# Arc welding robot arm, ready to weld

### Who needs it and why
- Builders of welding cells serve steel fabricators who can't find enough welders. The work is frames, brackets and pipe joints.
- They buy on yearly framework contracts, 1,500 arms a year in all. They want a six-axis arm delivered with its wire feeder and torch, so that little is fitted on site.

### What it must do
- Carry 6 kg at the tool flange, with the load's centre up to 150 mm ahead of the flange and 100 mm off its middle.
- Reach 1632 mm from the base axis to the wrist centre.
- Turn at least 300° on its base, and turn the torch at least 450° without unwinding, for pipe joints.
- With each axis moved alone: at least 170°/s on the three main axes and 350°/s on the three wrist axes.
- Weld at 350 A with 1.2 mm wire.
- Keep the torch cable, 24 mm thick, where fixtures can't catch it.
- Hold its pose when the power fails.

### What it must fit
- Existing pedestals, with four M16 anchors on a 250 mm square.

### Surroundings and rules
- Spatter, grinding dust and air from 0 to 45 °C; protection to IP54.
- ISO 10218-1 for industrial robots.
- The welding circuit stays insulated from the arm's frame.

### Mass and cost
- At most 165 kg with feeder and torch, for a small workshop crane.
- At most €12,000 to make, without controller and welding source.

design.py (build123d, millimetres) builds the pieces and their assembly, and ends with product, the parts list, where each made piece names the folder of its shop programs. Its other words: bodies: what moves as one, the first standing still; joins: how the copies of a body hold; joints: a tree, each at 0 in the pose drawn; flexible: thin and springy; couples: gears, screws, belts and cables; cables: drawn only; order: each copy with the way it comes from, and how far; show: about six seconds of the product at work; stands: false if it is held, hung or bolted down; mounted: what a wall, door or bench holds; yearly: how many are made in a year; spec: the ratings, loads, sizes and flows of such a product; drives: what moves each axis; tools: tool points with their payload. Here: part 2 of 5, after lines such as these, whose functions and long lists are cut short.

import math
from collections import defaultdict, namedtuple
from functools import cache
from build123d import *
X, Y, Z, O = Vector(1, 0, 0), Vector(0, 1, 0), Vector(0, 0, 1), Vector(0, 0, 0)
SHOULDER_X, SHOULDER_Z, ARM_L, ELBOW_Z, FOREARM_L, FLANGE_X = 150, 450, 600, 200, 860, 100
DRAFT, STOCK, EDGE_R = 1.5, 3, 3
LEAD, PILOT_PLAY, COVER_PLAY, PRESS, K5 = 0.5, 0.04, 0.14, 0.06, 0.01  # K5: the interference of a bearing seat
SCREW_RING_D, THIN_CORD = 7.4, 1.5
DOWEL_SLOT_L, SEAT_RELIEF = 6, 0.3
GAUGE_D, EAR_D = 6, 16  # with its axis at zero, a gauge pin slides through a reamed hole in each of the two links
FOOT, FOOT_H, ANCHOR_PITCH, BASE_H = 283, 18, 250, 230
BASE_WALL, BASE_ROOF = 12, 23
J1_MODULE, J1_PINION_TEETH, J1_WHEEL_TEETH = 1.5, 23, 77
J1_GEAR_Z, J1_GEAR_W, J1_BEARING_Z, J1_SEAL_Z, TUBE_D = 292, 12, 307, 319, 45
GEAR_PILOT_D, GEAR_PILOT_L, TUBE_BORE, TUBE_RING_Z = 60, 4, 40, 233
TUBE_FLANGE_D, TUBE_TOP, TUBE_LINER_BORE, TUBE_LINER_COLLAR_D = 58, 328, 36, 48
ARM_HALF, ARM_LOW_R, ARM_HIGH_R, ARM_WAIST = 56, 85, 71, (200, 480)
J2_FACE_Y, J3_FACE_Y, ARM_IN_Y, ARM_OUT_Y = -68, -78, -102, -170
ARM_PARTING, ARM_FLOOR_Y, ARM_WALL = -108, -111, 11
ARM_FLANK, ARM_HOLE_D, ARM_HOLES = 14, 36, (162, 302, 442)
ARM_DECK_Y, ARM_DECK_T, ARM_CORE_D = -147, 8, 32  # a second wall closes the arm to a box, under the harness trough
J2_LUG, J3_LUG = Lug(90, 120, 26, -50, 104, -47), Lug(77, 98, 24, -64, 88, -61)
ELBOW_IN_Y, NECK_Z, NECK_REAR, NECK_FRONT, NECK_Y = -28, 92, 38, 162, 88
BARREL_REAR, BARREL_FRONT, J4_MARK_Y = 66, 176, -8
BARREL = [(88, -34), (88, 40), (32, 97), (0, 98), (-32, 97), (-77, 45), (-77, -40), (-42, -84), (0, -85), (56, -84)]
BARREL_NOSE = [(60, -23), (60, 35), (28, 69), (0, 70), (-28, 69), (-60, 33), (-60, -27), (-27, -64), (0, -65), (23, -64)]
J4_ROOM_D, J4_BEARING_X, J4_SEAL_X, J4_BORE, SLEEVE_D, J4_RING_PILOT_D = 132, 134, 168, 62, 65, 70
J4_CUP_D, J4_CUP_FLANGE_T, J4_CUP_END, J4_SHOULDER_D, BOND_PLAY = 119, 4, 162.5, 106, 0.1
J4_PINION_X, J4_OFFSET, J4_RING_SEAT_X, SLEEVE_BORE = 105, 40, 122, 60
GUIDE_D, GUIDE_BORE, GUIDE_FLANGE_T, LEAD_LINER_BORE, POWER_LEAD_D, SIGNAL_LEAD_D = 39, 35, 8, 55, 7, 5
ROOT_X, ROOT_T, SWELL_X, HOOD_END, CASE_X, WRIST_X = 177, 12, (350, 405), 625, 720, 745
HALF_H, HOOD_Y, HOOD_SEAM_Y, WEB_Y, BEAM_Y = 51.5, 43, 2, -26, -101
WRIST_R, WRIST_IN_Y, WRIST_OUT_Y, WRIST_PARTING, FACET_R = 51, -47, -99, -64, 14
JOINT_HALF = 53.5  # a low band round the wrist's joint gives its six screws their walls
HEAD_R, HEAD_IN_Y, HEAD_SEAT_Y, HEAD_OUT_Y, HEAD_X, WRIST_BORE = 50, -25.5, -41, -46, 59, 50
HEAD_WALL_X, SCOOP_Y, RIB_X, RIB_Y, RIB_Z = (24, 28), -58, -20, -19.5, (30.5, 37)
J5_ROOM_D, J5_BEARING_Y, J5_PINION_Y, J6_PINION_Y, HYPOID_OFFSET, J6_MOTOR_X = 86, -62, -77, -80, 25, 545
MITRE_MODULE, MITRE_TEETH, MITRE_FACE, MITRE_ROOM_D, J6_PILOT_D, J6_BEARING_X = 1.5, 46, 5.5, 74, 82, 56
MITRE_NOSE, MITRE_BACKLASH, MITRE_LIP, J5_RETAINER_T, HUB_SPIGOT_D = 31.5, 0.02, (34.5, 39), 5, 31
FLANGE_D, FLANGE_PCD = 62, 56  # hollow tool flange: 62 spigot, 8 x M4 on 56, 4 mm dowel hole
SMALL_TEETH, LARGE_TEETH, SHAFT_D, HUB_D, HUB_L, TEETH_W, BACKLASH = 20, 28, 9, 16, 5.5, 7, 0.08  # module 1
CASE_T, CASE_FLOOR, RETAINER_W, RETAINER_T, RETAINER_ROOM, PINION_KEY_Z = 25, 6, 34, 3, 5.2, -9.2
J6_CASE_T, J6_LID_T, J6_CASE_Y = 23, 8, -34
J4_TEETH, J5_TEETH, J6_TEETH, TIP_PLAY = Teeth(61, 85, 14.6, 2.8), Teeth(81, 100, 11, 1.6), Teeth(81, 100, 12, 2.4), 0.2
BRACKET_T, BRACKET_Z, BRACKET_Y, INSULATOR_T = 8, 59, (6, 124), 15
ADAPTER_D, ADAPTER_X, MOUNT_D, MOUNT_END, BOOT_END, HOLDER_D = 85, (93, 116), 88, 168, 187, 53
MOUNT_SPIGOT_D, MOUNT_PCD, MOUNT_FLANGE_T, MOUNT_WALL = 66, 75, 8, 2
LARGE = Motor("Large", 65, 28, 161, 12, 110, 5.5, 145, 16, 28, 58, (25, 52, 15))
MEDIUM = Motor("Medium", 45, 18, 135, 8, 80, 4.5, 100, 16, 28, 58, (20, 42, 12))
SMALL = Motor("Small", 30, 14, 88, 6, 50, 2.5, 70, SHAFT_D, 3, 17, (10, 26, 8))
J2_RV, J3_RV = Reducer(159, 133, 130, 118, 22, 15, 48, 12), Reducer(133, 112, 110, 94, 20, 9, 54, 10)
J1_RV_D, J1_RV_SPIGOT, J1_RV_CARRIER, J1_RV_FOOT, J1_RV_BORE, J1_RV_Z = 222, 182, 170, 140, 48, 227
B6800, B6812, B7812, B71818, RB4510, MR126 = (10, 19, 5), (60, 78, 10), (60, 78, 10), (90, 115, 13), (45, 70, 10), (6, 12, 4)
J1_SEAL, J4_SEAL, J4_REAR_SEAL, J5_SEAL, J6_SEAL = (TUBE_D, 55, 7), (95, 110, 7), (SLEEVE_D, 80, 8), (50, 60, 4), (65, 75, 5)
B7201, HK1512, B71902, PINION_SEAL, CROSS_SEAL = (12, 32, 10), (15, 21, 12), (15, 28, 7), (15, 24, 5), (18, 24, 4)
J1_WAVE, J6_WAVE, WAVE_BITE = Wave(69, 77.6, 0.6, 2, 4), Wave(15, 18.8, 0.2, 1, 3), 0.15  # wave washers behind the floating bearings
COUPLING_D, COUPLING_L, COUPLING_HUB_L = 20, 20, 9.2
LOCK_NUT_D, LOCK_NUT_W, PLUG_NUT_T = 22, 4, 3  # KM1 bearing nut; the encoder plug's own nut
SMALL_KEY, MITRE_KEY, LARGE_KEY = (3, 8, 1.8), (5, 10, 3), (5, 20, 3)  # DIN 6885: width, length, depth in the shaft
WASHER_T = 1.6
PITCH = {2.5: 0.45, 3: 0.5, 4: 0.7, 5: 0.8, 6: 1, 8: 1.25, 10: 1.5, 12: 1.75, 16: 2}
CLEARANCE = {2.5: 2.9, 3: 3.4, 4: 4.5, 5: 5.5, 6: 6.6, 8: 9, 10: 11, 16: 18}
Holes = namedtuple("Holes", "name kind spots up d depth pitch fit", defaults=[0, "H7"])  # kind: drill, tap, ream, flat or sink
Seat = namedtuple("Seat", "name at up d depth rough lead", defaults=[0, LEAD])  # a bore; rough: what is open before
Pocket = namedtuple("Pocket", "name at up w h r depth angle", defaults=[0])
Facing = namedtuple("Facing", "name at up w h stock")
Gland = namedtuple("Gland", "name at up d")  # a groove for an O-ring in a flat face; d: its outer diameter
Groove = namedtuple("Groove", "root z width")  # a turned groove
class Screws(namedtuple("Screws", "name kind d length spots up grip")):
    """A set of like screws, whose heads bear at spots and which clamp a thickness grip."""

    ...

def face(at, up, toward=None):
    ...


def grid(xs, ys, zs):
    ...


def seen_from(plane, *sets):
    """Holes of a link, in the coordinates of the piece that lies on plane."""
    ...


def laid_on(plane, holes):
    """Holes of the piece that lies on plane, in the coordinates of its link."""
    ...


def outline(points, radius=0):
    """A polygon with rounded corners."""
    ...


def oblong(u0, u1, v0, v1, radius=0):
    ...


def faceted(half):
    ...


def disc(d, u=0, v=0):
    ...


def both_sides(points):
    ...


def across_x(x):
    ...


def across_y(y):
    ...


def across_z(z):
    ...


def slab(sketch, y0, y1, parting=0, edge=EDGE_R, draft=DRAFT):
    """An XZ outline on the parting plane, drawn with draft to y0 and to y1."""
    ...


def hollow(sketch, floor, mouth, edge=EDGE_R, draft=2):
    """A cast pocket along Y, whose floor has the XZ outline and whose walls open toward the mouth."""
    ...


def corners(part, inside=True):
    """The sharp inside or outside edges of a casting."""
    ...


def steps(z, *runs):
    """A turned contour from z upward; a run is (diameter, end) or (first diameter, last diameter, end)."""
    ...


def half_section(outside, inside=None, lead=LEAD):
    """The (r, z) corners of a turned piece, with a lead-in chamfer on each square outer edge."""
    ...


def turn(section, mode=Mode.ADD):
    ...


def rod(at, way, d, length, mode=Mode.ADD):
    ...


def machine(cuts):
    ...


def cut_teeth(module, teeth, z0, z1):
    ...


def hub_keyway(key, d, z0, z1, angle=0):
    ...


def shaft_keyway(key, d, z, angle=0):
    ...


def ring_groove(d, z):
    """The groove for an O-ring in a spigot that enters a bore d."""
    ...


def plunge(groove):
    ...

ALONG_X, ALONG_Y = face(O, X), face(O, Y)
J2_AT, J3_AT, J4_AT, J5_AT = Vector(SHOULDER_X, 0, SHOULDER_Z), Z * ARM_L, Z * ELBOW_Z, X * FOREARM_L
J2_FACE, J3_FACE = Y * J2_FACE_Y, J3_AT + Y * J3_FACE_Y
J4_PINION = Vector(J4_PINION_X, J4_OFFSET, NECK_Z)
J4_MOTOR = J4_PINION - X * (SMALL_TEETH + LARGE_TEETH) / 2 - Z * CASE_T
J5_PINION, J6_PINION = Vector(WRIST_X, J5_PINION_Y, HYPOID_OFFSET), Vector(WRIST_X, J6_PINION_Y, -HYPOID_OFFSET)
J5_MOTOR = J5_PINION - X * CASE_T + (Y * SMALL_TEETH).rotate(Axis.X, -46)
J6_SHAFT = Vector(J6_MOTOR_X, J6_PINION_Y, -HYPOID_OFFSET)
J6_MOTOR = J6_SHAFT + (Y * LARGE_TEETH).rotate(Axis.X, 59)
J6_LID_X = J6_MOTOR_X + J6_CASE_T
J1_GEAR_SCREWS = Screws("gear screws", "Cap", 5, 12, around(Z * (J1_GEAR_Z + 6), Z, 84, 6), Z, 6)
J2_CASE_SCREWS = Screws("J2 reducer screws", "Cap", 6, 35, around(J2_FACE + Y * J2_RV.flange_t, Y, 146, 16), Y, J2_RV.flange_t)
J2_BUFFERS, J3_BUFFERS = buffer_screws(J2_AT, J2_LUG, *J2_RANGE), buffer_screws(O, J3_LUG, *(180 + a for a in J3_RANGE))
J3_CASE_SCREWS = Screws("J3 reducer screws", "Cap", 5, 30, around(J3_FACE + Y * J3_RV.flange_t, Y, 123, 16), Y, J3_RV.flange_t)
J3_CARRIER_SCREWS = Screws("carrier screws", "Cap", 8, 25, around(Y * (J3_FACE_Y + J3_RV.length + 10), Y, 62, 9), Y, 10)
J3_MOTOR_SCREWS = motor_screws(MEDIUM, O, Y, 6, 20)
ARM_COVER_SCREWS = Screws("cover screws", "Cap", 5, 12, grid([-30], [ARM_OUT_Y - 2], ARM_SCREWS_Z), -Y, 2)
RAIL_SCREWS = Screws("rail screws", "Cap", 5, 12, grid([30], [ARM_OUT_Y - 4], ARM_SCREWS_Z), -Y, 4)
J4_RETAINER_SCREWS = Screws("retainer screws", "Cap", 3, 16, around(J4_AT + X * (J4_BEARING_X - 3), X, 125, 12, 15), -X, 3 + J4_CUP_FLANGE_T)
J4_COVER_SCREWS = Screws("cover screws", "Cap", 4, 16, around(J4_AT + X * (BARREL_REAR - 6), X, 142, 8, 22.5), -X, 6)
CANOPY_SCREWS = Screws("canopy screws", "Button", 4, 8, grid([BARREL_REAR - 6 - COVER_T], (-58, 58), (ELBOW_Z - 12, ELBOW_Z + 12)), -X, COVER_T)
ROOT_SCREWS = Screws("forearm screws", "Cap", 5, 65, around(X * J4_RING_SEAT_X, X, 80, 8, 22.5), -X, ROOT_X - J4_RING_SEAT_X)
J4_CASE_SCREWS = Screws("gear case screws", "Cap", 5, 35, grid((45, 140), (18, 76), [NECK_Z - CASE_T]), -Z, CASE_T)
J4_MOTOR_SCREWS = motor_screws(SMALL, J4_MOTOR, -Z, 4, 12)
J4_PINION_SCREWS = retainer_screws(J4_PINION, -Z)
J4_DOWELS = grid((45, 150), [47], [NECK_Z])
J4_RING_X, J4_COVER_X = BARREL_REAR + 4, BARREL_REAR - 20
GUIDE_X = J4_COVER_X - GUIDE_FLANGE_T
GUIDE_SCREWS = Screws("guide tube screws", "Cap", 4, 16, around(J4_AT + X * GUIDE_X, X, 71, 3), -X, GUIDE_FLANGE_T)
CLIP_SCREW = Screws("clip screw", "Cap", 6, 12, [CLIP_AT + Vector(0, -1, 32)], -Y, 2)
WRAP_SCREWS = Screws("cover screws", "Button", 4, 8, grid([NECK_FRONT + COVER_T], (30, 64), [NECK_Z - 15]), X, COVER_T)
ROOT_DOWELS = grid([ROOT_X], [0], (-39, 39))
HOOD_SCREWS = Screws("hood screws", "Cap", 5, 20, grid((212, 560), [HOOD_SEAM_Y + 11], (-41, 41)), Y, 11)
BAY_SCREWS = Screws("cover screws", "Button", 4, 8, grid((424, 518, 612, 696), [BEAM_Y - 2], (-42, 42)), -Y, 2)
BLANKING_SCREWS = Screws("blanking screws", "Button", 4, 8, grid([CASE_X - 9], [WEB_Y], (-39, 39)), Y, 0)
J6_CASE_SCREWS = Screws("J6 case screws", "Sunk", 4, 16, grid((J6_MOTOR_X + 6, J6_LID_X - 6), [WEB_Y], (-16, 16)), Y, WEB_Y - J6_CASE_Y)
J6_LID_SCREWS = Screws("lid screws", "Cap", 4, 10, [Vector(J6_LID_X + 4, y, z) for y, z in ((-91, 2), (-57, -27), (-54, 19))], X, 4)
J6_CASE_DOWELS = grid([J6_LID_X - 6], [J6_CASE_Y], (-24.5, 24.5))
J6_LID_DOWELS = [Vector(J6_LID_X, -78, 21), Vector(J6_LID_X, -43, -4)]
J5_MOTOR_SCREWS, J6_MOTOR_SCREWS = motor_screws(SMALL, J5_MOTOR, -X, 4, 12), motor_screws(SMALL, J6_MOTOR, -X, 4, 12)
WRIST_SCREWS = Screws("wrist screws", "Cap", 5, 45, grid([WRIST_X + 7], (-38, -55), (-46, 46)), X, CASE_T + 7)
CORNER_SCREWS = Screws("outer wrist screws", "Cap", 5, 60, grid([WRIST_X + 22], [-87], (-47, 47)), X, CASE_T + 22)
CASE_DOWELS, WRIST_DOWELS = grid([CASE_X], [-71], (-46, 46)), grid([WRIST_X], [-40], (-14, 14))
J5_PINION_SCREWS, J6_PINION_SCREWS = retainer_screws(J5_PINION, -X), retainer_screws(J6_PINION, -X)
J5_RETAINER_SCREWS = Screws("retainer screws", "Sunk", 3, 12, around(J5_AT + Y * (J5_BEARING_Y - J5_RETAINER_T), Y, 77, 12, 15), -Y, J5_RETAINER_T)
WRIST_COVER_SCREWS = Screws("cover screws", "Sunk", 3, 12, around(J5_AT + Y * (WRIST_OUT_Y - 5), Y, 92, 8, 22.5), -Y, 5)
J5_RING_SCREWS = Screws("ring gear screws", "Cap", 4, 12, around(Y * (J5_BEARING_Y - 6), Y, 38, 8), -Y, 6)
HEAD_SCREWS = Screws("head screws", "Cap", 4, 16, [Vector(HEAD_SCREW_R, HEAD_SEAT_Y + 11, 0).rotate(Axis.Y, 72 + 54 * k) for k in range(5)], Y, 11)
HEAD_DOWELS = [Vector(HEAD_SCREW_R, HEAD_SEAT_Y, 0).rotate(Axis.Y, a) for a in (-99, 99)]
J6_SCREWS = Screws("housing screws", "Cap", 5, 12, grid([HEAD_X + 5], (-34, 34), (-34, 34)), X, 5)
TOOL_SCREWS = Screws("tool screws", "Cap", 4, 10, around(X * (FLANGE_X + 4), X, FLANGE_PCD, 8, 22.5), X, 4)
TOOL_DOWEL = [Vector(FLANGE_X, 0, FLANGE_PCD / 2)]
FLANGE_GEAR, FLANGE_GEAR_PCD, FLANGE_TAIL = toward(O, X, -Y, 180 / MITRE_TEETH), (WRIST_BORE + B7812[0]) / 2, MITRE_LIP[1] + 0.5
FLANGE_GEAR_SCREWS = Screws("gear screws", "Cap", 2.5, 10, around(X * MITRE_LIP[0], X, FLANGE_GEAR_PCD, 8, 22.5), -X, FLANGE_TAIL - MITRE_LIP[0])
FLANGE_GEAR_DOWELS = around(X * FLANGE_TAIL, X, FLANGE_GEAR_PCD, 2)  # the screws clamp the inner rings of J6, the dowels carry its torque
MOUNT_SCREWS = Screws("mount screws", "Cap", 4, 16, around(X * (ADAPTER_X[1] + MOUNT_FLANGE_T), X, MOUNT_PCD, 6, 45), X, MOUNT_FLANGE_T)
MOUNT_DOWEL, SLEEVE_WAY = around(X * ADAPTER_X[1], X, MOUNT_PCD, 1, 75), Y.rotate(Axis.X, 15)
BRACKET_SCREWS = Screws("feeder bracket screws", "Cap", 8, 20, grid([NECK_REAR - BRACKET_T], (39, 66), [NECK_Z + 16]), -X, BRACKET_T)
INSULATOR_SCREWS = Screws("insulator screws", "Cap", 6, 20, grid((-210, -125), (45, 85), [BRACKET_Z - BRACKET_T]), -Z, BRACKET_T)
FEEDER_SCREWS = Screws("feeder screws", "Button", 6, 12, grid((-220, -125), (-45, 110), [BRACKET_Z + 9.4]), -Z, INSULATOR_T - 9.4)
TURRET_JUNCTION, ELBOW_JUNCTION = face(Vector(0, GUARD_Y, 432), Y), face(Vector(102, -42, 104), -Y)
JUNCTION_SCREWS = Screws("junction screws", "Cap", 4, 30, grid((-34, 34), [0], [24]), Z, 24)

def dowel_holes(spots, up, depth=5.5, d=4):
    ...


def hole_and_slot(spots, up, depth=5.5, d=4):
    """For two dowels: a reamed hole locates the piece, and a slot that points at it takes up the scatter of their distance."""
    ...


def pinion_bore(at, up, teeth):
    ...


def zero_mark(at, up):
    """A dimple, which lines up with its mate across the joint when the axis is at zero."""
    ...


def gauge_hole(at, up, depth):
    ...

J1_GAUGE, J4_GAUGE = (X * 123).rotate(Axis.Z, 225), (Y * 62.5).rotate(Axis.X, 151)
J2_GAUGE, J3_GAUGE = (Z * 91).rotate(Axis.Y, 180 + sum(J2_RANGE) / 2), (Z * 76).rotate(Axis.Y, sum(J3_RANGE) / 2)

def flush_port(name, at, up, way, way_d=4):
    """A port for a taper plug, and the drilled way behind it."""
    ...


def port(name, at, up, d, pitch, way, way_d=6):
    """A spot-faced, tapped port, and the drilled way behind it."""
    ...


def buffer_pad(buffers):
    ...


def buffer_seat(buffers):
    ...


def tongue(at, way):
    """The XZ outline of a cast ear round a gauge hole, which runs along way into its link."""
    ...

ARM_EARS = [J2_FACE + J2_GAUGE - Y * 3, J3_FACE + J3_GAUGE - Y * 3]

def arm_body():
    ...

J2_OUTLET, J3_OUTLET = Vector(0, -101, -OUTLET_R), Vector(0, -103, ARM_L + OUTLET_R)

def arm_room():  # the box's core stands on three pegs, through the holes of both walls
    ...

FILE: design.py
ARM_CUTS = [
    Facing("cover face", Vector(0, ARM_OUT_Y, 358), -Y, 120, 380, STOCK),
    ARM_COVER_SCREWS.tapped(), RAIL_SCREWS.tapped(12),
    Seat("J2 face", J2_FACE + Y * STOCK, Y, 2 * ARM_LOW_R + 2, STOCK, 0, 0),
    Seat("J2 reducer pilot", J2_FACE, Y, J2_RV.spigot, J2_RV.spigot_l + 3),
    Seat("J3 face", J3_FACE + Y * STOCK, Y, 2 * ARM_HIGH_R + 2, STOCK, 0, 0),
    Seat("J3 reducer pilot", J3_FACE, Y, J3_RV.spigot, J3_RV.spigot_l + 3),
    *[Seat("web hole", Vector(0, y, z), Y, ARM_HOLE_D, y - ARM_DECK_Y + 1, 0, 0) for y, z in zip((-82, ARM_IN_Y, ARM_IN_Y), ARM_HOLES)],
    J2_CASE_SCREWS.tapped(), J3_CASE_SCREWS.tapped(),
    *port("J2 grease outlet", J2_OUTLET, -Y, 10, 1, 17), *port("J3 grease outlet", J3_OUTLET, -Y, 10, 1, 17),
    *[gauge_hole(ear, Y, ear.Y - ARM_PARTING + 1) for ear in ARM_EARS], zero_mark(Vector(ARM_LOW_R - 0.5, J2_FACE_Y - 12, 0), X),
]


def make_lower_arm():
    with BuildPart() as part:
        add(arm_body())
        add(arm_room(), mode=Mode.SUBTRACT)
        machine(ARM_CUTS)
    return part.part


# ---------------------------------------------------------------- elbow

ELBOW_GLASS, ELBOW_PLUGS = Vector(110, NECK_Y - 2, ELBOW_Z + 26), [Vector(82, NECK_Y - 2, ELBOW_Z - 14), Vector(70, NECK_Y - 2, NECK_Z + 14)]
J3_PLUG, J3_GLAND = Vector(-5, -13, -52), Gland("carrier O-ring", Y * (J3_FACE_Y + J3_RV.length), -Y, 81)
J4_FILLER = J4_AT + Vector(100, -14, 98)
NOSE_HOLES = [J4_AT + Vector(BARREL_FRONT, y, z) for y, z in ((56, 32), (25, -60), (-25, -60))]
J4_CUP_X = J4_BEARING_X + J4_CUP_FLANGE_T


@cache
def elbow_body():
    with BuildPart() as barrel:
        loft([Pos(J4_AT) * (across_x(x) * outline(points)) for x, points in ((55, BARREL), (131, BARREL), (184, BARREL_NOSE))], ruled=True)
        fillet([e for e in barrel.edges() if BARREL_REAR < e.center().X < BARREL_FRONT and abs(e.center().Y) > 1], 6)
        add(slab(oblong(BARREL_REAR - 5, BARREL_FRONT + 5, 90, 320), -100, 100, edge=0), mode=Mode.INTERSECT)
    with BuildPart() as part:
        add(slab(outline([(-53, -53), (53, -53), (100, 30), (148, 92), (148, 120), (62, 120), (20, 70), (-53, 53)], 9), ELBOW_IN_Y - STOCK, STOCK))
        add(slab(outline([(NECK_REAR - 5, NECK_Z - 5), (NECK_FRONT + 3, NECK_Z - 5), (NECK_FRONT + 3, 112), (150, 127), (NECK_REAR - 5, 121)], 7), -44, NECK_Y))
        add(barrel.part)
        fillet([e for e in corners(part) if e.center().Z < NECK_Z], EDGE_R)
        add(buffer_pad(J3_BUFFERS))
        add(slab(tongue(J3_GAUGE, J3_GAUGE), J3_LUG.pad - 2, 0, edge=1))
    return part.part


@cache
def elbow_room():
    with BuildPart() as part:
        turn(half_section(steps(50, (J4_ROOM_D - 6, J4_BEARING_X - STOCK), (100, 190)), lead=3))
    return face(J4_AT, X) * part.part


ELBOW_CUTS = [
    Seat("carrier face", Y * (ELBOW_IN_Y - STOCK), -Y, 130, STOCK, 0, 0),
    Pocket("junction face", ELBOW_JUNCTION.origin - Y * 10, -Y, 104, 38, 11, 10), laid_on(ELBOW_JUNCTION, JUNCTION_SCREWS.tapped()),
    Seat("carrier pilot", Y * ELBOW_IN_Y, -Y, J3_RV.carrier, 4), J3_GLAND,
    Pocket("J3 motor face", Vector(-8, STOCK, -8), Y, 114, 114, 11, STOCK),
    Seat("J3 motor pilot", O, Y, MEDIUM.pilot, 5),
    Seat("shaft way", Y * -5, Y, 34, 20, 0, 0),
    *J3_CARRIER_SCREWS.through(9), J3_MOTOR_SCREWS.tapped(),
    Pocket("gear case face", Vector(100, NECK_Y, NECK_Z - 12), Y, 170, 24, 11, NECK_Y - 4),
    *port("sight glass", ELBOW_GLASS, Y, 16, 1.5, 32), *port("oil port", ELBOW_PLUGS[0], Y, 10, 1, 26), *port("grease port", ELBOW_PLUGS[1], Y, 10, 1, 47),
    Pocket("rear face", J4_AT + Vector(BARREL_REAR - 6, 5, 17), -X, 190, 188, 11, 6),
    Seat("gear room", J4_AT + X * BARREL_REAR, -X, J4_ROOM_D, J4_CUP_X - BARREL_REAR, 96),
    Seat("cup seat", J4_AT + X * J4_CUP_X, -X, J4_CUP_D, J4_CUP_END - J4_CUP_X + 0.2, 96, 0),
    Pocket("bracket face", Vector(NECK_REAR - 6, 22, 108.5), -X, 150, 47, 11, 6),
    J4_RETAINER_SCREWS.tapped(), J4_COVER_SCREWS.tapped(), BRACKET_SCREWS.tapped(),
    Facing("front face", J4_AT + X * BARREL_FRONT, X, 140, 160, 5),
    Seat("seal seat", J4_AT + X * BARREL_FRONT, X, J4_SEAL[1], BARREL_FRONT - J4_SEAL_X, 96),
    Seat("shoulder", J4_AT + X * J4_SEAL_X, X, J4_SHOULDER_D, 7, 96, 0),
    *pinion_bore(J4_PINION, -Z, J4_TEETH), J4_PINION_SCREWS.tapped(), J4_CASE_SCREWS.tapped(), dowel_holes(J4_DOWELS, -Z),
    Holes("grease way", "drill", [Vector(ELBOW_PLUGS[1].X, J4_OFFSET, NECK_Z)], -Z, 8, 19), *port("J3 grease port", J3_PLUG, -Z, 10, 1, 38, 4),
    *flush_port("oil filler", J4_FILLER, Z, 36), *buffer_seat(J3_BUFFERS), CLIP_SCREW.tapped(), Holes("fixture holes", "tap", NOSE_HOLES, X, 5, 8, PITCH[5]),
    gauge_hole(J3_GAUGE + Y * J3_LUG.pad, -Y, 10), gauge_hole(J4_AT + J4_GAUGE + X * BARREL_FRONT, X, 7), zero_mark(J4_AT + Vector(BARREL_FRONT, J4_MARK_Y, 58), X),
]


def make_elbow_housing():
    with BuildPart() as part:
        add(elbow_body())
        add(elbow_room(), mode=Mode.SUBTRACT)
        machine(ELBOW_CUTS)
    return part.part


# ---------------------------------------------------------------- forearm

HOOD = [(6, HALF_H - 0.2), (HOOD_Y, 33)]
FOREARM_REAR = [(-50, 24), (-21, HALF_H - 0.5), (0, HALF_H)]
FOREARM_BAY = [(BEAM_Y - STOCK, 47), (BEAM_Y + 1, HALF_H - 2), (0, HALF_H)]
BAY_X, BAY_HALF, BULKHEAD_X, BULKHEAD_T, WEB_T = (420, 690), 35, 372, 6, 5
WINDOW, WINDOW_W, WINDOW_H = Vector(580, WEB_Y - WEB_T / 2, -12), 20, 40  # in the web, between the wrist motors: passes their plugs, and is shut by a grommet
LEAD_LEAN, LEAD_BEND = 45, 8  # the wrist's leads turn into that grommet by so many degrees, on a radius of so many diameters
SWELL_ROOM = [(SWELL_X[0], [(-41, 19), (-17, 41)]), *[(BULKHEAD_X - x, [(-57, 26), (-41, 41)]) for x in (5, 0)]]  # keeps the wall even where the forearm swells behind the bulkhead
HOOD_STEP_X, J4_EAR_X = 553, ROOT_X + 17


def hood_boss(spot):
    z = math.copysign(52, spot.Z)
    return oblong(spot.X - 9, spot.X + 9, z - 19, z + 19, 8)


def window(over=0):
    w, h = WINDOW_W / 2 + over, WINDOW_H / 2 + over
    return oblong(WINDOW.X - w, WINDOW.X + w, WINDOW.Z - h, WINDOW.Z + h, 3 + over)


def forearm_section(points):
    with BuildSketch() as sketch:
        add(outline(both_sides([*points, (HOOD_SEAM_Y + STOCK, HALF_H - 0.15)])))
        fillet([v for v in sketch.vertices() if v.X < -1], 4)
    return sketch.sketch


@cache
def forearm_body():
    stations = ((ROOT_X - 8, FOREARM_REAR), (SWELL_X[0], FOREARM_REAR), (SWELL_X[1], FOREARM_BAY), (CASE_X + 8, FOREARM_BAY))
    with BuildPart() as flange:
        extrude(across_x(ROOT_X - 8) * outline(both_sides([(0, HALF_H - 1), (6, HALF_H - 1.2), (HOOD_Y, 32)])), 30)
        add(slab(oblong(ROOT_X - 20, ROOT_X + ROOT_T + 1, -70, 70), 0, 50, edge=0), mode=Mode.INTERSECT)
    with BuildPart() as part:
        loft([across_x(x) * forearm_section(points) for x, points in stations], ruled=True)
        add(flange.part)
        add(slab(oblong(ROOT_X - 4, CASE_X + 5, -70, 70), -110, 50, edge=0), mode=Mode.INTERSECT)
        extrude(across_z(-60) * outline([(HOOD_END, 20), (HOOD_END + 2, WEB_Y), (760, WEB_Y), (760, 20)], 4), 120, mode=Mode.SUBTRACT)
        add(slab(oblong(436, 534, -HALF_H - 1.5, -36, 3), -72, 0, edge=0, draft=1.2))
        add(slab(oblong(ROOT_X + 1, J4_EAR_X + 1, J4_GAUGE.Z - EAR_D / 2, J4_GAUGE.Z + EAR_D / 2, 4), J4_GAUGE.Y - 7, 0, edge=2, draft=1.2))
        add(slab(oblong(CASE_X - 22, CASE_X + 4, -JOINT_HALF, JOINT_HALF, 3), BEAM_Y + 5, WEB_Y, WEB_Y, 0, 1.2))
    return part.part


@cache
def forearm_room():
    bay = [(-94.5, BAY_HALF), (-85.5, 44), (WEB_Y - WEB_T, 44)]
    with BuildPart() as part:
        extrude(across_x(ROOT_X + ROOT_T) * outline(both_sides([(-44, 21), (-19, 45), (12, 45)]), 3), BULKHEAD_X - ROOT_X - ROOT_T)
        extrude(across_x(BULKHEAD_X - 10) * oblong(WEB_Y, 12, -45, 45, 3), HOOD_END - BULKHEAD_X + 20)
        loft([across_x(x) * outline(both_sides([*points, (0, points[-1][1])]), 3) for x, points in SWELL_ROOM], ruled=True)
        fillet(part.edges().filter_by(Axis.Z).sort_by_distance((BULKHEAD_X, WEB_Y, 0))[0], WEB_T)  # the wrist's leads pass over this edge
        for spot in HOOD_SCREWS.spots:
            extrude(across_y(20) * hood_boss(spot), 80, mode=Mode.SUBTRACT)
        rod(X * (ROOT_X - 10), X, J4_BORE + 2, 30)
        loft([across_x(x) * outline(both_sides(points)) for x, points in ((BULKHEAD_X + BULKHEAD_T, [(-66, 27), (-54, 42), (WEB_Y - WEB_T, 42)]), (412, bay), (702, bay))], ruled=True)
        extrude(across_y(WEB_Y + 1) * window(), WEB_T + 2)
        extrude(across_y(WEB_Y - 1) * oblong(J6_MOTOR_X - 1, J6_LID_X + 1, -30, 30, 4), WEB_Y - J6_CASE_Y + 1, mode=Mode.SUBTRACT)
        extrude(across_y(-88) * oblong(*BAY_X, -BAY_HALF, BAY_HALF, 8), 22)
        extrude(across_x(698) * oblong(-95, WEB_Y - 5.5, -42, 42, 3), 34)
        extrude(across_x(678) * oblong(-95.5, -80, -BAY_HALF + 1, BAY_HALF - 1, 3), 54)
    return part.part


FOREARM_CUTS = [
    Pocket("hood face", Vector(420.5, HOOD_SEAM_Y + STOCK, 0), Y, 460, 130, 11, STOCK),
    Pocket("root face", Vector(ROOT_X - 12, HOOD_Y, 0), Y, 24, 140, 11, HOOD_Y + 51),
    Pocket("front face", Vector(CASE_X + 12, WEB_Y, 0), Y, 24, 140, 11, WEB_Y - BEAM_Y + 0.5),
    HOOD_SCREWS.tapped(),
    Facing("cover face", Vector(560, BEAM_Y, 0), -Y, 340, 104, STOCK),
    Pocket("J6 case seat", Vector(J6_MOTOR_X + J6_CASE_T / 2, J6_CASE_Y - STOCK, 0), -Y, 34, 70, 11, STOCK),
    Pocket("J6 case way", Vector(J6_LID_X + 2, BEAM_Y, -34), -Y, 62, 20, 5.5, 17),
    BAY_SCREWS.tapped(), *J6_CASE_SCREWS.through(), BLANKING_SCREWS.tapped(),
    dowel_holes([p + Y * J6_CASE_SCREWS.grip for p in J6_CASE_DOWELS], Y, J6_CASE_SCREWS.grip + 0.5),
    gauge_hole(J4_GAUGE + X * (J4_EAR_X + 0.5), X, 17), zero_mark(Vector(ROOT_X + 3, J4_MARK_Y, HALF_H), Z),
    ROOT_SCREWS.tapped(ROOT_T + 2), dowel_holes(ROOT_DOWELS, -X), WRIST_SCREWS.tapped(), CORNER_SCREWS.tapped(), dowel_holes(CASE_DOWELS, X),
    Holes("equipment pad", "tap", grid((446, 524), (-28, -62), [-HALF_H - 1.5]), -Z, 5, 5, 0.8),
]

def make_forearm():
    with BuildPart() as part:
        add(forearm_body())
        add(forearm_room(), mode=Mode.SUBTRACT)
        machine(FOREARM_CUTS)
    return part.part


def hood_shell(end, inset):
    with BuildPart() as part:
        extrude(across_x(ROOT_X) * outline(both_sides([(0, HALF_H - inset), *((y - inset, z - inset) for y, z in HOOD)])), HOOD_END)
        fillet(part.edges().filter_by(Axis.X).filter_by_position(Axis.Y, 3, 60), 4)
        add(slab(oblong(ROOT_X + ROOT_T + 2.5, end, -70, 70), 0, 60, edge=0), mode=Mode.INTERSECT)
    return part.part


@cache
def hood_body():
    with BuildPart() as part:
        add([hood_shell(HOOD_STEP_X, 0), hood_shell(HOOD_END + 1, 0.5)])
    return part.part


@cache
def hood_room():
    with BuildPart() as part:
        extrude(across_x(ROOT_X) * outline(both_sides([(-8, 45.6), (8, 45), (HOOD_Y - 4.5, 30)]), 3), HOOD_END)
        for spot in HOOD_SCREWS.spots:
            add(slab(hood_boss(spot), -10, HOOD_Y, HOOD_Y, 0), mode=Mode.SUBTRACT)
    return part.part


HOOD_CUTS = [Facing("joint face", Vector(408, HOOD_SEAM_Y, 0), -Y, 440, 106, 2),
             *[Pocket("screw recess", p + Vector(0, 25, math.copysign(6, p.Z)), Y, 11, 22, 5.5, 25) for p in HOOD_SCREWS.spots], *HOOD_SCREWS.through()]


def make_hood():
    with BuildPart() as part:
        add(hood_body())
        add(hood_room(), mode=Mode.SUBTRACT)
        machine(HOOD_CUTS)
    return part.part


# ---------------------------------------------------------------- wrist

def faceted_end(x0, x1, r):
    """A bar of half height r from x0, closed by half an octagon about x1."""
    way = math.copysign(1, x1 - x0)
    with BuildSketch() as sketch:
        add(oblong(x0, x1, -r, r))
        add(Pos(x1, 0) * faceted(r))
        fillet(sketch.vertices().group_by(Axis.X)[0 if way > 0 else -1], 4)
    return sketch.sketch


@cache
def wrist_casting():
    with BuildPart() as part:
        add(slab(faceted_end(WRIST_X - 5, FOREARM_L, WRIST_R), WRIST_OUT_Y - 2, WEB_Y, WRIST_PARTING, 2, 1.2))
        add(slab(oblong(WRIST_X - 4, WRIST_X + 25, -JOINT_HALF - 0.5, JOINT_HALF + 0.5, 2.5), BEAM_Y + 5, WEB_Y - 3, WRIST_PARTING, 0, 1.2))
        ramp = [(WRIST_X - 20, 0), (WRIST_X + 26, WRIST_IN_Y + 2), (930, WRIST_IN_Y + 2), (930, 0)]
        extrude(across_z(-60) * outline(ramp), 120, mode=Mode.SUBTRACT)
        for s in (-1, 1):
            scoop = [(WRIST_X + 9, 22 * s), (790, 22 * s), (868, 70 * s), (WRIST_X + 9, 70 * s)]
            add(hollow(outline(scoop, 6), SCOOP_Y, -20, 2), mode=Mode.SUBTRACT)
            extrude(across_x(WRIST_X - 10) * outline([(WEB_Y + 3, 40 * s), (WEB_Y + 3, 56 * s), (WEB_Y - 13, 56 * s)]), 25, mode=Mode.SUBTRACT)
        add(hollow(disc(J5_ROOM_D - 8, FOREARM_L), WRIST_PARTING - 2, WRIST_OUT_Y - 4), mode=Mode.SUBTRACT)
    return part.part


def screw_channel(head):
    """An outer wrist screw is laid into a slot in the beam's edge; a groove leads a straight driver to it."""
    up, length, depth = Z * math.copysign(1, head.Z), CORNER_SCREWS.length + 9, JOINT_HALF + 1 - abs(head.Z)
    return [Pocket("screw slot", head + X * length / 2 + up * depth, up, length, 12, 2.25, depth + 4.6),
            Pocket("driver groove", head + X * 96 + up * depth, up, 64, 5.5, 2.25, depth + 2.5)]


WRIST_CUTS = [
    Facing("outer face", Vector(826, WRIST_OUT_Y, 0), -Y, 176, 104, 2),
    Seat("gear room", J5_AT + Y * WRIST_OUT_Y, -Y, J5_ROOM_D, J5_BEARING_Y - WRIST_OUT_Y),
    Seat("bearing seat", J5_AT + Y * J5_BEARING_Y, -Y, RB4510[1], RB4510[2]),
    Seat("shoulder", J5_AT + Y * (J5_BEARING_Y + RB4510[2]), -Y, 57, 9, 0, 0),
    J5_RETAINER_SCREWS.tapped(), WRIST_COVER_SCREWS.tapped(),
    Seat("inner face", J5_AT + Y * (WRIST_IN_Y + 3), Y, 168, 3, 50, 0),
    Seat("seal seat", J5_AT + Y * WRIST_IN_Y, Y, J5_SEAL[1], J5_SEAL[2], 50),
    Facing("rear face", Vector(WRIST_X, -64, 0), -X, 80, 110, 5),
    *pinion_bore(J5_PINION, -X, J5_TEETH), *pinion_bore(J6_PINION, -X, J6_TEETH), J5_PINION_SCREWS.tapped(), J6_PINION_SCREWS.tapped(),
    *[Pocket("screw seats", Vector(WRIST_SCREWS.spots[0].X + 8, WEB_Y, z), Y, 16, 34, 7.5, WEB_Y - SCOOP_Y + 2) for z in (-50, 50)],
    *[Pocket("driver way", Vector(832, WRIST_IN_Y + 3, z), Y, 154, 24, 7.5, WRIST_IN_Y - SCOOP_Y + 5) for z in (-54, 54)],  # flats let a straight driver by
    *[cut for p in CORNER_SCREWS.spots for cut in screw_channel(p)],
    *[Holes(s.name, "drill", [p - X * s.grip + X * CASE_T for p in s.spots], -X, CLEARANCE[s.d], s.grip - CASE_T + 0.5) for s in (WRIST_SCREWS, CORNER_SCREWS)],
    dowel_holes(WRIST_DOWELS, -X), zero_mark(Vector(FOREARM_L - HEAD_R - 4, WRIST_IN_Y, 0), Y),
]


def make_wrist_housing():
    with BuildPart() as part:
        add(wrist_casting())
        machine(WRIST_CUTS)
    return part.part


@cache
def head_casting():
    raw = HEAD_OUT_Y - 2
    with BuildPart() as block:
        extrude(across_x(30) * outline(both_sides([(raw - 20, 49), (46, 46)]), 15), 40)
        add(slab(oblong(39, HEAD_X + 4, -60, 60), raw, 60, raw, 0, 1.2), mode=Mode.INTERSECT)
    with BuildPart() as collar:
        extrude(across_x(15) * outline(both_sides([(raw - 50, 45), (42, 41.5)]), 41), 35)
        add(slab(oblong(HEAD_WALL_X[0] - 3.5, 48, -60, 60), raw, 60, raw, 0, 1.2), mode=Mode.INTERSECT)
    with BuildPart() as rib:
        add(slab(oblong(RIB_X - 4, HEAD_WALL_X[1], *RIB_Z, 2), HEAD_IN_Y - 1, RIB_Y + 1, HEAD_IN_Y - 1, 0, 5))
        extrude(outline([(RIB_X - 7, HEAD_IN_Y - 2), (RIB_X + 28, HEAD_IN_Y + 8), (RIB_X - 7, HEAD_IN_Y + 8)]), HEAD_R, mode=Mode.SUBTRACT)
    with BuildPart() as part:
        add(slab(faceted_end(50, 0, HEAD_R), raw, HEAD_IN_Y, raw, 2))
        add([block.part, collar.part])
        fillet(corners(part), 2)
        add([rib.part, rib.part.mirror(Plane.XY)])
    return part.part


RIM_ANGLE = 207
RIM_WAY = X.rotate(Axis.Y, RIM_ANGLE)
MITRE_PORTS = [(Vector(49, 0, 47), Z), (RIM_WAY * (HEAD_R - 0.5) - Y * 33.5, RIM_WAY)]
HEAD_CUTS = [
    Facing("outer face", Vector(6, HEAD_OUT_Y, 0), -Y, 118, 104, 2),
    Seat("hub face", Y * HEAD_OUT_Y, -Y, 2 * HEAD_R + 8, HEAD_SEAT_Y - HEAD_OUT_Y, 0, 0),
    Seat("mitre room", Y * HEAD_SEAT_Y, -Y, MITRE_ROOM_D, 12.5),
    Facing("front face", X * HEAD_X, X, 100, 100, 4),
    Seat("housing pilot", X * HEAD_X, X, J6_PILOT_D, HEAD_X - J6_BEARING_X),
    Seat("flange gear room", X * J6_BEARING_X, X, MITRE_ROOM_D, J6_BEARING_X - HEAD_WALL_X[1], 0, 0),
    Seat("cable way", X * HEAD_WALL_X[1], X, WRIST_BORE, 9, 0, 0),
    Pocket("collar face", Vector(HEAD_WALL_X[0] - 12, 44, 0), Y, 24, 112, 11, 44 - RIB_Y),
    Pocket("liner face", Vector(HEAD_WALL_X[0] - 12, RIB_Y, 0), Y, 24, 2 * RIB_Z[0], 8.5, RIB_Y - HEAD_IN_Y),
    J6_SCREWS.tapped(), *HEAD_SCREWS.through(5), *hole_and_slot(HEAD_DOWELS, -Y),
    Holes("grease port", "flat", [MITRE_PORTS[1][0] + RIM_WAY * 4], RIM_WAY, 10, 3.5),
    *[Holes("grease port", "tap", [at + up * 0.5], up, 8, 10, 1) for at, up in MITRE_PORTS], Holes("grease way", "drill", [MITRE_PORTS[1][0] + RIM_WAY * 0.5], RIM_WAY, 4, 15),
    zero_mark(Vector(0.5 - HEAD_R, -36, 0), -X),
]


def make_wrist_head():
    with BuildPart() as part:
        add(head_casting())
        machine(HEAD_CUTS)
    return part.part


# ---------------------------------------------------------------- milled plates

def motor_seat(at, up, way_d, depth):
    return [Seat("motor pilot", at, up, SMALL.pilot, 3), Seat("gear way", at - up * 3, up, way_d, depth - 2.5, 0, 0)]


J4_CASE_PLUG = J4_PINION + Vector(11.5, 0, -CASE_T)
J4_CASE_CUTS = [
    *motor_seat(J4_MOTOR, -Z, 24, CASE_T), J4_MOTOR_SCREWS.tapped(), *J4_CASE_SCREWS.through(),
    Pocket("retainer room", J4_PINION, Z, RETAINER_W + 1, RETAINER_W + 1, 3.5, RETAINER_ROOM), Seat("gear room", J4_PINION, Z, 33, CASE_T - CASE_FLOOR, 0, 0),
    *hole_and_slot(J4_DOWELS, Z), WRAP_SCREWS.tapped(), Holes("grease outlet", "tap", [J4_CASE_PLUG], -Z, 8, CASE_FLOOR + 2, 1),
]
WRIST_CASE_PLUGS = grid([CASE_X + 12], [BEAM_Y], (J5_PINION.Z, 5))
WRIST_CASE_CUTS = [
    *motor_seat(J5_MOTOR, -X, 24, CASE_T), J5_MOTOR_SCREWS.tapped(), *hole_and_slot(CASE_DOWELS, -X),
    *[Pocket("retainer room", at, X, RETAINER_W + 1, RETAINER_W + 1, 3.5, RETAINER_ROOM) for at in (J5_PINION, J6_PINION)],
    Seat("gear room", J5_PINION, X, 24, CASE_T - CASE_FLOOR, 0, 0), Holes("coupling way", "drill", [J6_PINION], X, COUPLING_D + 1, CASE_T + 0.5),
    *[s.passing(s.grip - CASE_T) for s in (WRIST_SCREWS, CORNER_SCREWS)], *hole_and_slot(WRIST_DOWELS, X),
    Holes("grease port", "tap", WRIST_CASE_PLUGS, -Y, 8, 11, 1), Holes("grease way", "drill", WRIST_CASE_PLUGS[1:], -Y, 4, 30),
]
J6_CASE = [(-98.5, -43), (-70, -43), (J6_CASE_Y, -32), (J6_CASE_Y, 31), (-98.5, 31)]
J6_CASE_FLOOR, J6_CASE_PLUGS = 9, grid([J6_MOTOR_X + 15], [J6_CASE[0][0]], (-7, 11))
J6_CASE_CUTS = [
    *motor_seat(J6_MOTOR, -X, 31, J6_CASE_T), J6_MOTOR_SCREWS.tapped(), Seat("gear room", J6_SHAFT + X * J6_CASE_T, X, 31, J6_CASE_T - J6_CASE_FLOOR, 0, 0),
    Seat("bearing seat", J6_SHAFT + X * J6_CASE_FLOOR, X, MR126[1] - 0.8 * K5, MR126[2], 0, 0.3),
    Holes("bearing relief", "flat", [J6_SHAFT + X * (J6_CASE_FLOOR - MR126[2])], X, 9.5, 0.5),
    J6_LID_SCREWS.tapped(), dowel_holes(J6_LID_DOWELS, X), J6_CASE_SCREWS.tapped(), *hole_and_slot(J6_CASE_DOWELS[::-1], Y),
    *[cut for p in J6_CASE_PLUGS for cut in flush_port("grease port", p, -Y, 26)],
]
J6_LID_CUTS = [
    Seat("bearing seat", J6_SHAFT + X * J6_CASE_T, -X, B6800[1], B6800[2] + J6_WAVE.fitted, 0, 0.3), *hole_and_slot(J6_LID_DOWELS[::-1], -X, J6_LID_T + 0.5),
    Holes("shaft way", "drill", [J6_SHAFT + X * (J6_CASE_T + B6800[2] + J6_WAVE.fitted)], -X, 14, J6_LID_T - B6800[2]), *J6_LID_SCREWS.through(J6_LID_T - J6_LID_SCREWS.grip),
]


def make_j4_gear_case():
    with BuildPart() as part:
        extrude(across_z(NECK_Z) * oblong(NECK_REAR, NECK_FRONT, 6, NECK_Y, 5), -CASE_T)
        machine(J4_CASE_CUTS)
    return part.part


def make_wrist_gear_case():
    with BuildPart() as part:
        with BuildSketch(across_x(CASE_X)) as rim:
            add(oblong(BEAM_Y, WEB_Y, -JOINT_HALF, JOINT_HALF))
            fillet(rim.vertices().group_by(Axis.X)[0], 5)
            fillet(rim.vertices().group_by(Axis.X)[-1], 10)  # clears the torch mount at the ends of J5
        extrude(amount=CASE_T)
        machine(WRIST_CASE_CUTS)
    return part.part


def make_j6_gear_case():
    with BuildPart() as part:
        extrude(across_x(J6_MOTOR_X) * outline(J6_CASE, 4), J6_CASE_T)
        machine(J6_CASE_CUTS)
    return part.part


def make_j6_case_lid():
    with BuildPart() as part:
        extrude(across_x(J6_LID_X) * outline(J6_CASE, 4), J6_LID_T)
        machine(J6_LID_CUTS)
    return part.part


INSULATOR_CUTS = [INSULATOR_SCREWS.tapped(INSULATOR_T + 2), FEEDER_SCREWS.passing(WASHER_T),
                  Holes("washers", "flat", [Vector(p.X, p.Y, BRACKET_Z) for p in FEEDER_SCREWS.spots], -Z, 19, INSULATOR_T - FEEDER_SCREWS.grip + WASHER_T)]


def make_insulating_plate():
    with BuildPart() as part:
        extrude(across_z(BRACKET_Z) * oblong(-236, -72, -66, 132, 12), INSULATOR_T)
        machine(INSULATOR_CUTS)
    return part.part


# ---------------------------------------------------------------- turned pieces and gears

def turned(section, cuts=(), grooves=()):
    with BuildPart() as part:
        turn(section)
        for groove in grooves:
            plunge(groove)
        machine(cuts)
    return part.part


CABLE_TUBE = half_section(steps(J1_RV_Z - 3, (TUBE_FLANGE_D - PILOT_PLAY, J1_RV_Z), (J1_RV_BORE - COVER_PLAY, TUBE_RING_Z + 4), (TUBE_D, TUBE_TOP)), TUBE_BORE)
LINER_LOW, LINER_HIGH = BASE_H - BASE_ROOF - 4, TUBE_TOP + 2  # its flared mouths stand past the base's roof and the steel tube
TUBE_LINER = half_section(steps(LINER_LOW, (TUBE_BORE - 0.4, J1_RV_Z - 6), (TUBE_LINER_COLLAR_D, J1_RV_Z - 3), (TUBE_BORE - 0.4, LINER_HIGH)),
                          steps(LINER_LOW, (TUBE_LINER_BORE + 1.6, TUBE_LINER_BORE, LINER_LOW + 3), (TUBE_LINER_BORE, LINER_HIGH - 3), (TUBE_LINER_BORE, TUBE_LINER_BORE + 1.6, LINER_HIGH)), 0.3)
CABLE_TUBE_GROOVE = ring_groove(J1_RV_BORE, TUBE_RING_Z)
CENTRE_GEAR = half_section(steps(J1_GEAR_Z, (J1_MODULE * (J1_WHEEL_TEETH + 2), J1_GEAR_Z + J1_GEAR_W), (65, J1_BEARING_Z), (B6812[0] + K5, J1_BEARING_Z + B6812[2])),
                           steps(J1_GEAR_Z, (GEAR_PILOT_D, J1_GEAR_Z + GEAR_PILOT_L), (50, J1_BEARING_Z + B6812[2])))
CENTRE_GEAR_CUTS = J1_GEAR_SCREWS.through(J1_GEAR_W - J1_GEAR_SCREWS.grip)
INPUT_END, INPUT_TEETH_W, WASHER_Z = -LARGE.reach - 10, 15, -LARGE.reach - 0.5
INPUT_BORE = steps(INPUT_END, (20, WASHER_Z), (LARGE.shaft, -LARGE.shoulder))
J1_PINION = half_section(steps(INPUT_END, (J1_MODULE * (J1_PINION_TEETH + 2), INPUT_END + INPUT_TEETH_W), (28, -LARGE.shoulder)), INPUT_BORE)
SPUR_CUTS = [Holes("set screw", "tap", [Vector(-HUB_D / 2, 0, -HUB_L / 2)], -X, 3, 5.5, PITCH[3])]
HUB_SCREW = Screws("set screw", "Set", 3, 3, [Vector(-SHAFT_D / 2 - 3, 0, -HUB_L / 2)], -X, 0)
J4_SPINDLE = half_section(steps(J4_BEARING_X - 4, (J4_RING_PILOT_D - PILOT_PLAY, J4_BEARING_X), (B71818[0] + K5, J4_BEARING_X + 2 * B71818[2]), (J4_SEAL[0], ROOT_X)),
                          steps(J4_BEARING_X - 4, (SLEEVE_D, 150), (J4_BORE, ROOT_X)))
ROOT_HOLES = ROOT_SCREWS.passing(J4_BEARING_X - J4_RING_SEAT_X)
J4_SPINDLE_CUTS = [*seen_from(ALONG_X, ROOT_HOLES, Holes("screw O-rings", "flat", ROOT_HOLES.spots, -X, SCREW_RING_D, 2)),
                   *hole_and_slot([ALONG_X.to_local_coords(p) for p in ROOT_DOWELS], Z)]
J4_CUP = half_section(steps(J4_BEARING_X, (J4_ROOM_D - 0.6, J4_CUP_X), (J4_CUP_D - BOND_PLAY, J4_CUP_END)),
                      steps(J4_BEARING_X, (B71818[1], J4_BEARING_X + 2 * B71818[2]), (J4_SHOULDER_D, J4_CUP_END)))
J4_CUP_CUTS = seen_from(face(J4_AT, X), J4_RETAINER_SCREWS.passing(3))
J4_SLEEVE = half_section(steps(BARREL_REAR - 4, (SLEEVE_D + PRESS, 150)), SLEEVE_BORE)
LEAD_LINER_D, LEAD_COLLAR = SLEEVE_BORE - 1.2, (63, J4_COVER_X + 3)
J4_COVER = half_section(steps(J4_COVER_X, (84, BARREL_REAR - 6), (152, BARREL_REAR), (J4_ROOM_D - COVER_PLAY, BARREL_REAR + 8)),
                        steps(J4_COVER_X, (LEAD_COLLAR[0] + 0.4, LEAD_COLLAR[1]), (LEAD_LINER_D + 0.2, BARREL_REAR - 6), (70, BARREL_REAR), (J4_REAR_SEAL[1], BARREL_REAR + 8)))
J4_COVER_GROOVE = ring_groove(J4_ROOM_D, J4_RING_X)
J4_COVER_CUTS = seen_from(face(J4_AT, X), *J4_COVER_SCREWS.through(), GUIDE_SCREWS.tapped(), CANOPY_SCREWS.tapped())
# The wrist's leads lie between two standing acetal tubes. Their plugs pass the liner; then the slots of the guide tube's flange grip them
LEAD_LINER = half_section(steps(J4_COVER_X, LEAD_COLLAR, (LEAD_LINER_D, ROOT_X + ROOT_T + 1)), LEAD_LINER_BORE)
GUIDE_TUBE = half_section(steps(GUIDE_X, (80, J4_COVER_X), (GUIDE_D, 185)), GUIDE_BORE)
WRIST_LEADS = {lead: (d, Vector(0, -(GUIDE_D + LEAD_LINER_BORE) / 4, 0).rotate(Axis.X, angle)) for lead, d, angle in (
    ("J6 encoder", SIGNAL_LEAD_D, -55), ("J6 power", POWER_LEAD_D, -16), ("J5 power", POWER_LEAD_D, 16), ("J5 encoder", SIGNAL_LEAD_D, 55))}
GUIDE_TUBE_CUTS = [*seen_from(face(J4_AT, X), *GUIDE_SCREWS.through()),
                   *[Pocket("lead slot", Vector(p.Y + d / 2 - 15, p.Z, GUIDE_X), -Z, 30, d - 0.4, d / 2 - 0.25, GUIDE_FLANGE_T + 0.5) for d, p in WRIST_LEADS.values()]]
# The wrist liner is held between its collar and a snap ring; an O-ring on it seals the turning flange's bore
LINER_BORE, LINER_COLLAR_X, SNAP_RING_T = 44, HEAD_WALL_X[0] - 3, 1.5
LINER_PLAY = 0.6  # in the flange and its gear: room for the acetal to grow in a hot wrist
WRIST_LINER = half_section(steps(LINER_COLLAR_X, (58, HEAD_WALL_X[0]), (WRIST_BORE + 0.08, HEAD_WALL_X[1]), (WRIST_BORE + 0.08, WRIST_BORE - 0.3, HEAD_WALL_X[1] + 1),
                                 (WRIST_BORE - 0.3, WRIST_BORE - LINER_PLAY, MITRE_LIP[0]), (WRIST_BORE - LINER_PLAY, FLANGE_X - 1)), LINER_BORE, 0.3)
LINER_GROOVES = [Groove(48.5, HEAD_WALL_X[1] + 0.8, SNAP_RING_T + 0.1), Groove(47.5, 85, 2)]
WRIST_LINER_CUTS = [Pocket("flat", Vector(HEAD_IN_Y + 0.3 - 6, 0, LINER_COLLAR_X), -Z, 12, 44, 4.5, 3.5)]
CROSS_BEARINGS_Y = (J5_BEARING_Y - 3, -50)
SPACER_Y, MITRE_BACK = (CROSS_BEARINGS_Y[0] + B71902[2], CROSS_BEARINGS_Y[1]), -CROSS_BEARINGS_Y[1] - B71902[2]
J5_HUB = half_section(steps(CROSS_BEARINGS_Y[0], (HUB_SPIGOT_D - PILOT_PLAY, J5_BEARING_Y), (RB4510[0] + K5, J5_BEARING_Y + RB4510[2]), (J5_SEAL[0], HEAD_OUT_Y),
                            (2 * HEAD_R - 1, HEAD_SEAT_Y), (MITRE_ROOM_D - COVER_PLAY, HEAD_SEAT_Y + 2)),  # the dowels, not this spigot, locate the head
                      steps(CROSS_BEARINGS_Y[0], (B71902[1] - K5, SPACER_Y[0]), (CROSS_SEAL[1], SPACER_Y[1]), (B71902[1] - K5, -MITRE_BACK), (31, HEAD_SEAT_Y + 2)))
J5_HUB_CUTS = seen_from(ALONG_Y, J5_RING_SCREWS.tapped(), HEAD_SCREWS.tapped(), dowel_holes(HEAD_DOWELS, Y))
INNER_SPACER = half_section(steps(SPACER_Y[0], (CROSS_SEAL[0], SPACER_Y[1])), B71902[0] + 0.05, 0.3)  # takes the end screw's pull, and is the seal's track
MITRE_SEAT_D, J6_RING_Y = 17, -93
MITRE_KEYWAYS, RING_KEYWAY = [(MITRE_KEY, MITRE_SEAT_D, -37, angle) for angle in (0, 180)], (LARGE_KEY, B71902[0], -79, 0)
CROSS_SCREW = Screws("end screw", "Cap", 5, 12, [Y * (J6_RING_Y - WASHER_T)], -Y, WASHER_T + 0.5)
CROSS_SHAFT = half_section(steps(J6_RING_Y + 0.5, (B71902[0] + K5, 0.4 - MITRE_BACK), (MITRE_SEAT_D, -MITRE_NOSE), (21, 2 - MITRE_NOSE)), lead=0.3)
CROSS_SHAFT_CUTS = seen_from(ALONG_Y, CROSS_SCREW.tapped())
J6_SPIGOT_X = J6_BEARING_X + SEAT_RELIEF  # the housing seats on its flange alone
J6_HOUSING = half_section(steps(J6_SPIGOT_X, (J6_PILOT_D - PILOT_PLAY, HEAD_X), (108, HEAD_X + 5), (86, 87.5)),
                          steps(J6_SPIGOT_X, (B7812[1], J6_BEARING_X + 2 * B7812[2]), (72, 82), (J6_SEAL[1], 87.5)))
J6_HOUSING_SQUARE, J6_HOUSING_CUTS = 88, seen_from(ALONG_X, *J6_SCREWS.through(), zero_mark(Vector(84, 0, 43), Z))
TOOL_FLANGE = half_section(steps(FLANGE_TAIL, (B7812[0] + K5, J6_BEARING_X + 2 * B7812[2]), (J6_SEAL[0], 88), (74, 92), (FLANGE_D - PILOT_PLAY, FLANGE_X)), WRIST_BORE, 0.3)
TOOL_FLANGE_CUTS = seen_from(ALONG_X, TOOL_SCREWS.tapped(), dowel_holes(TOOL_DOWEL, X, 6), FLANGE_GEAR_SCREWS.tapped(), dowel_holes(FLANGE_GEAR_DOWELS, -X, 4.5, 3),
                             zero_mark(Vector(90, 0, 37), Z))
TORCH_ADAPTER = half_section(steps(ADAPTER_X[0], (ADAPTER_D, ADAPTER_X[1])), steps(ADAPTER_X[0], (FLANGE_D, FLANGE_X), (46, FLANGE_X + 4), (MOUNT_SPIGOT_D, ADAPTER_X[1])))
TORCH_ADAPTER_CUTS = seen_from(ALONG_X, *TOOL_SCREWS.through(), dowel_holes([p + X * 4 for p in TOOL_DOWEL], X, 4.5), MOUNT_SCREWS.tapped(), dowel_holes(MOUNT_DOWEL, X))
COUPLED_L, DRIVE_SHAFT_D = 9.4, 10
REAR_COUPLING_X, COUPLING_X = J6_LID_X + J6_LID_T + 1, WRIST_X - LOCK_NUT_W - COUPLING_L
KEY_SCREW = Screws("set screw", "Set", 3, 3, [Vector(SHAFT_D / 2 + SMALL_KEY[0] - SMALL_KEY[2] + 3, 0, 4.2 - COUPLING_L)], X, 0)  # bears on the drive shaft's key
COUPLING_HOLES = [Holes("set screw", "tap", [s.up * COUPLING_D / 2 + Z * s.spots[0].Z], s.up, 3, 6, PITCH[3]) for s in (HUB_SCREW, KEY_SCREW)]
GEAR_SHAFT_X, DRIVE_GEAR_X, DRIVE_SHAFT_X = J6_MOTOR_X + J6_CASE_FLOOR - MR126[2], J6_LID_X - 1, REAR_COUPLING_X + COUPLING_L

GEAR_SHAFT = half_section(steps(GEAR_SHAFT_X, (MR126[0] + 0.8 * K5, GEAR_SHAFT_X + MR126[2]), (SHAFT_D, DRIVE_GEAR_X), (12, J6_LID_X),
                                (B6800[0] + K5, REAR_COUPLING_X - 1), (B6800[0] + K5, SHAFT_D, REAR_COUPLING_X), (SHAFT_D, REAR_COUPLING_X + COUPLING_L / 2)), lead=0.5)
GEAR_KEYWAYS = [(SMALL_KEY, SHAFT_D, x, 0) for x in (DRIVE_GEAR_X - 6, REAR_COUPLING_X + 5)]
LONG_SHAFT = half_section(steps(DRIVE_SHAFT_X - COUPLED_L, (SHAFT_D, DRIVE_SHAFT_X), (SHAFT_D, DRIVE_SHAFT_D, DRIVE_SHAFT_X + 1), (DRIVE_SHAFT_D, COUPLING_X - 1),
                                (DRIVE_SHAFT_D, SHAFT_D, COUPLING_X), (SHAFT_D, COUPLING_X + COUPLED_L)), lead=0.6)
DRIVE_KEYWAYS = [(SMALL_KEY, SHAFT_D, x, 0) for x in (DRIVE_SHAFT_X - 4.2, COUPLING_X + 4.2)]


def spur_blank(teeth):
    return half_section(steps(-HUB_L - TEETH_W, (teeth + 2, -HUB_L), (HUB_D, 0)), SHAFT_D, 0.3)


def spur_gear(teeth):
    with BuildPart() as part:
        turn(spur_blank(teeth))
        cut_teeth(1, teeth, -HUB_L - TEETH_W, -HUB_L)
        hub_keyway(SMALL_KEY, SHAFT_D, -HUB_L - TEETH_W, 0)
        machine(SPUR_CUTS)
    return part.part


def make_small_spur_gear():
    return spur_gear(SMALL_TEETH)


def make_large_spur_gear():
    return spur_gear(LARGE_TEETH)


def make_centre_gear():
    with BuildPart() as part:
        turn(CENTRE_GEAR)
        machine(CENTRE_GEAR_CUTS)
        cut_teeth(J1_MODULE, J1_WHEEL_TEETH, J1_GEAR_Z, J1_GEAR_Z + J1_GEAR_W)
    return part.part


def make_j1_pinion():
    with BuildPart() as part:
        turn(J1_PINION)
        cut_teeth(J1_MODULE, J1_PINION_TEETH, INPUT_END, INPUT_END + INPUT_TEETH_W)
        hub_keyway(LARGE_KEY, LARGE.shaft, INPUT_END, -LARGE.shoulder)
    return part.part


def make_cable_tube():
    return turned(CABLE_TUBE, grooves=[CABLE_TUBE_GROOVE])


def make_tube_liner():
    return turned(TUBE_LINER)


def make_j4_bearing_cup():
    return turned(J4_CUP, J4_CUP_CUTS)


def make_j4_spindle():
    return turned(J4_SPINDLE, J4_SPINDLE_CUTS)


def make_j4_sleeve():
    return turned(J4_SLEEVE)


def make_j4_cover():
    return turned(J4_COVER, J4_COVER_CUTS, [J4_COVER_GROOVE])


def make_guide_tube():
    return turned(GUIDE_TUBE, GUIDE_TUBE_CUTS)


def make_lead_liner():
    return turned(LEAD_LINER)


def make_wrist_liner():
    return turned(WRIST_LINER, WRIST_LINER_CUTS, LINER_GROOVES)


def make_j5_hub():
    return turned(J5_HUB, J5_HUB_CUTS)


def make_cross_shaft():
    with BuildPart() as part:
        turn(CROSS_SHAFT)
        machine(CROSS_SHAFT_CUTS)
        for keyway in (*MITRE_KEYWAYS, RING_KEYWAY):
            shaft_keyway(*keyway)
    return part.part


def make_drive_shaft():
    with BuildPart() as part:
        turn(LONG_SHAFT)
        for keyway in DRIVE_KEYWAYS:
            shaft_keyway(*keyway)
    return part.part
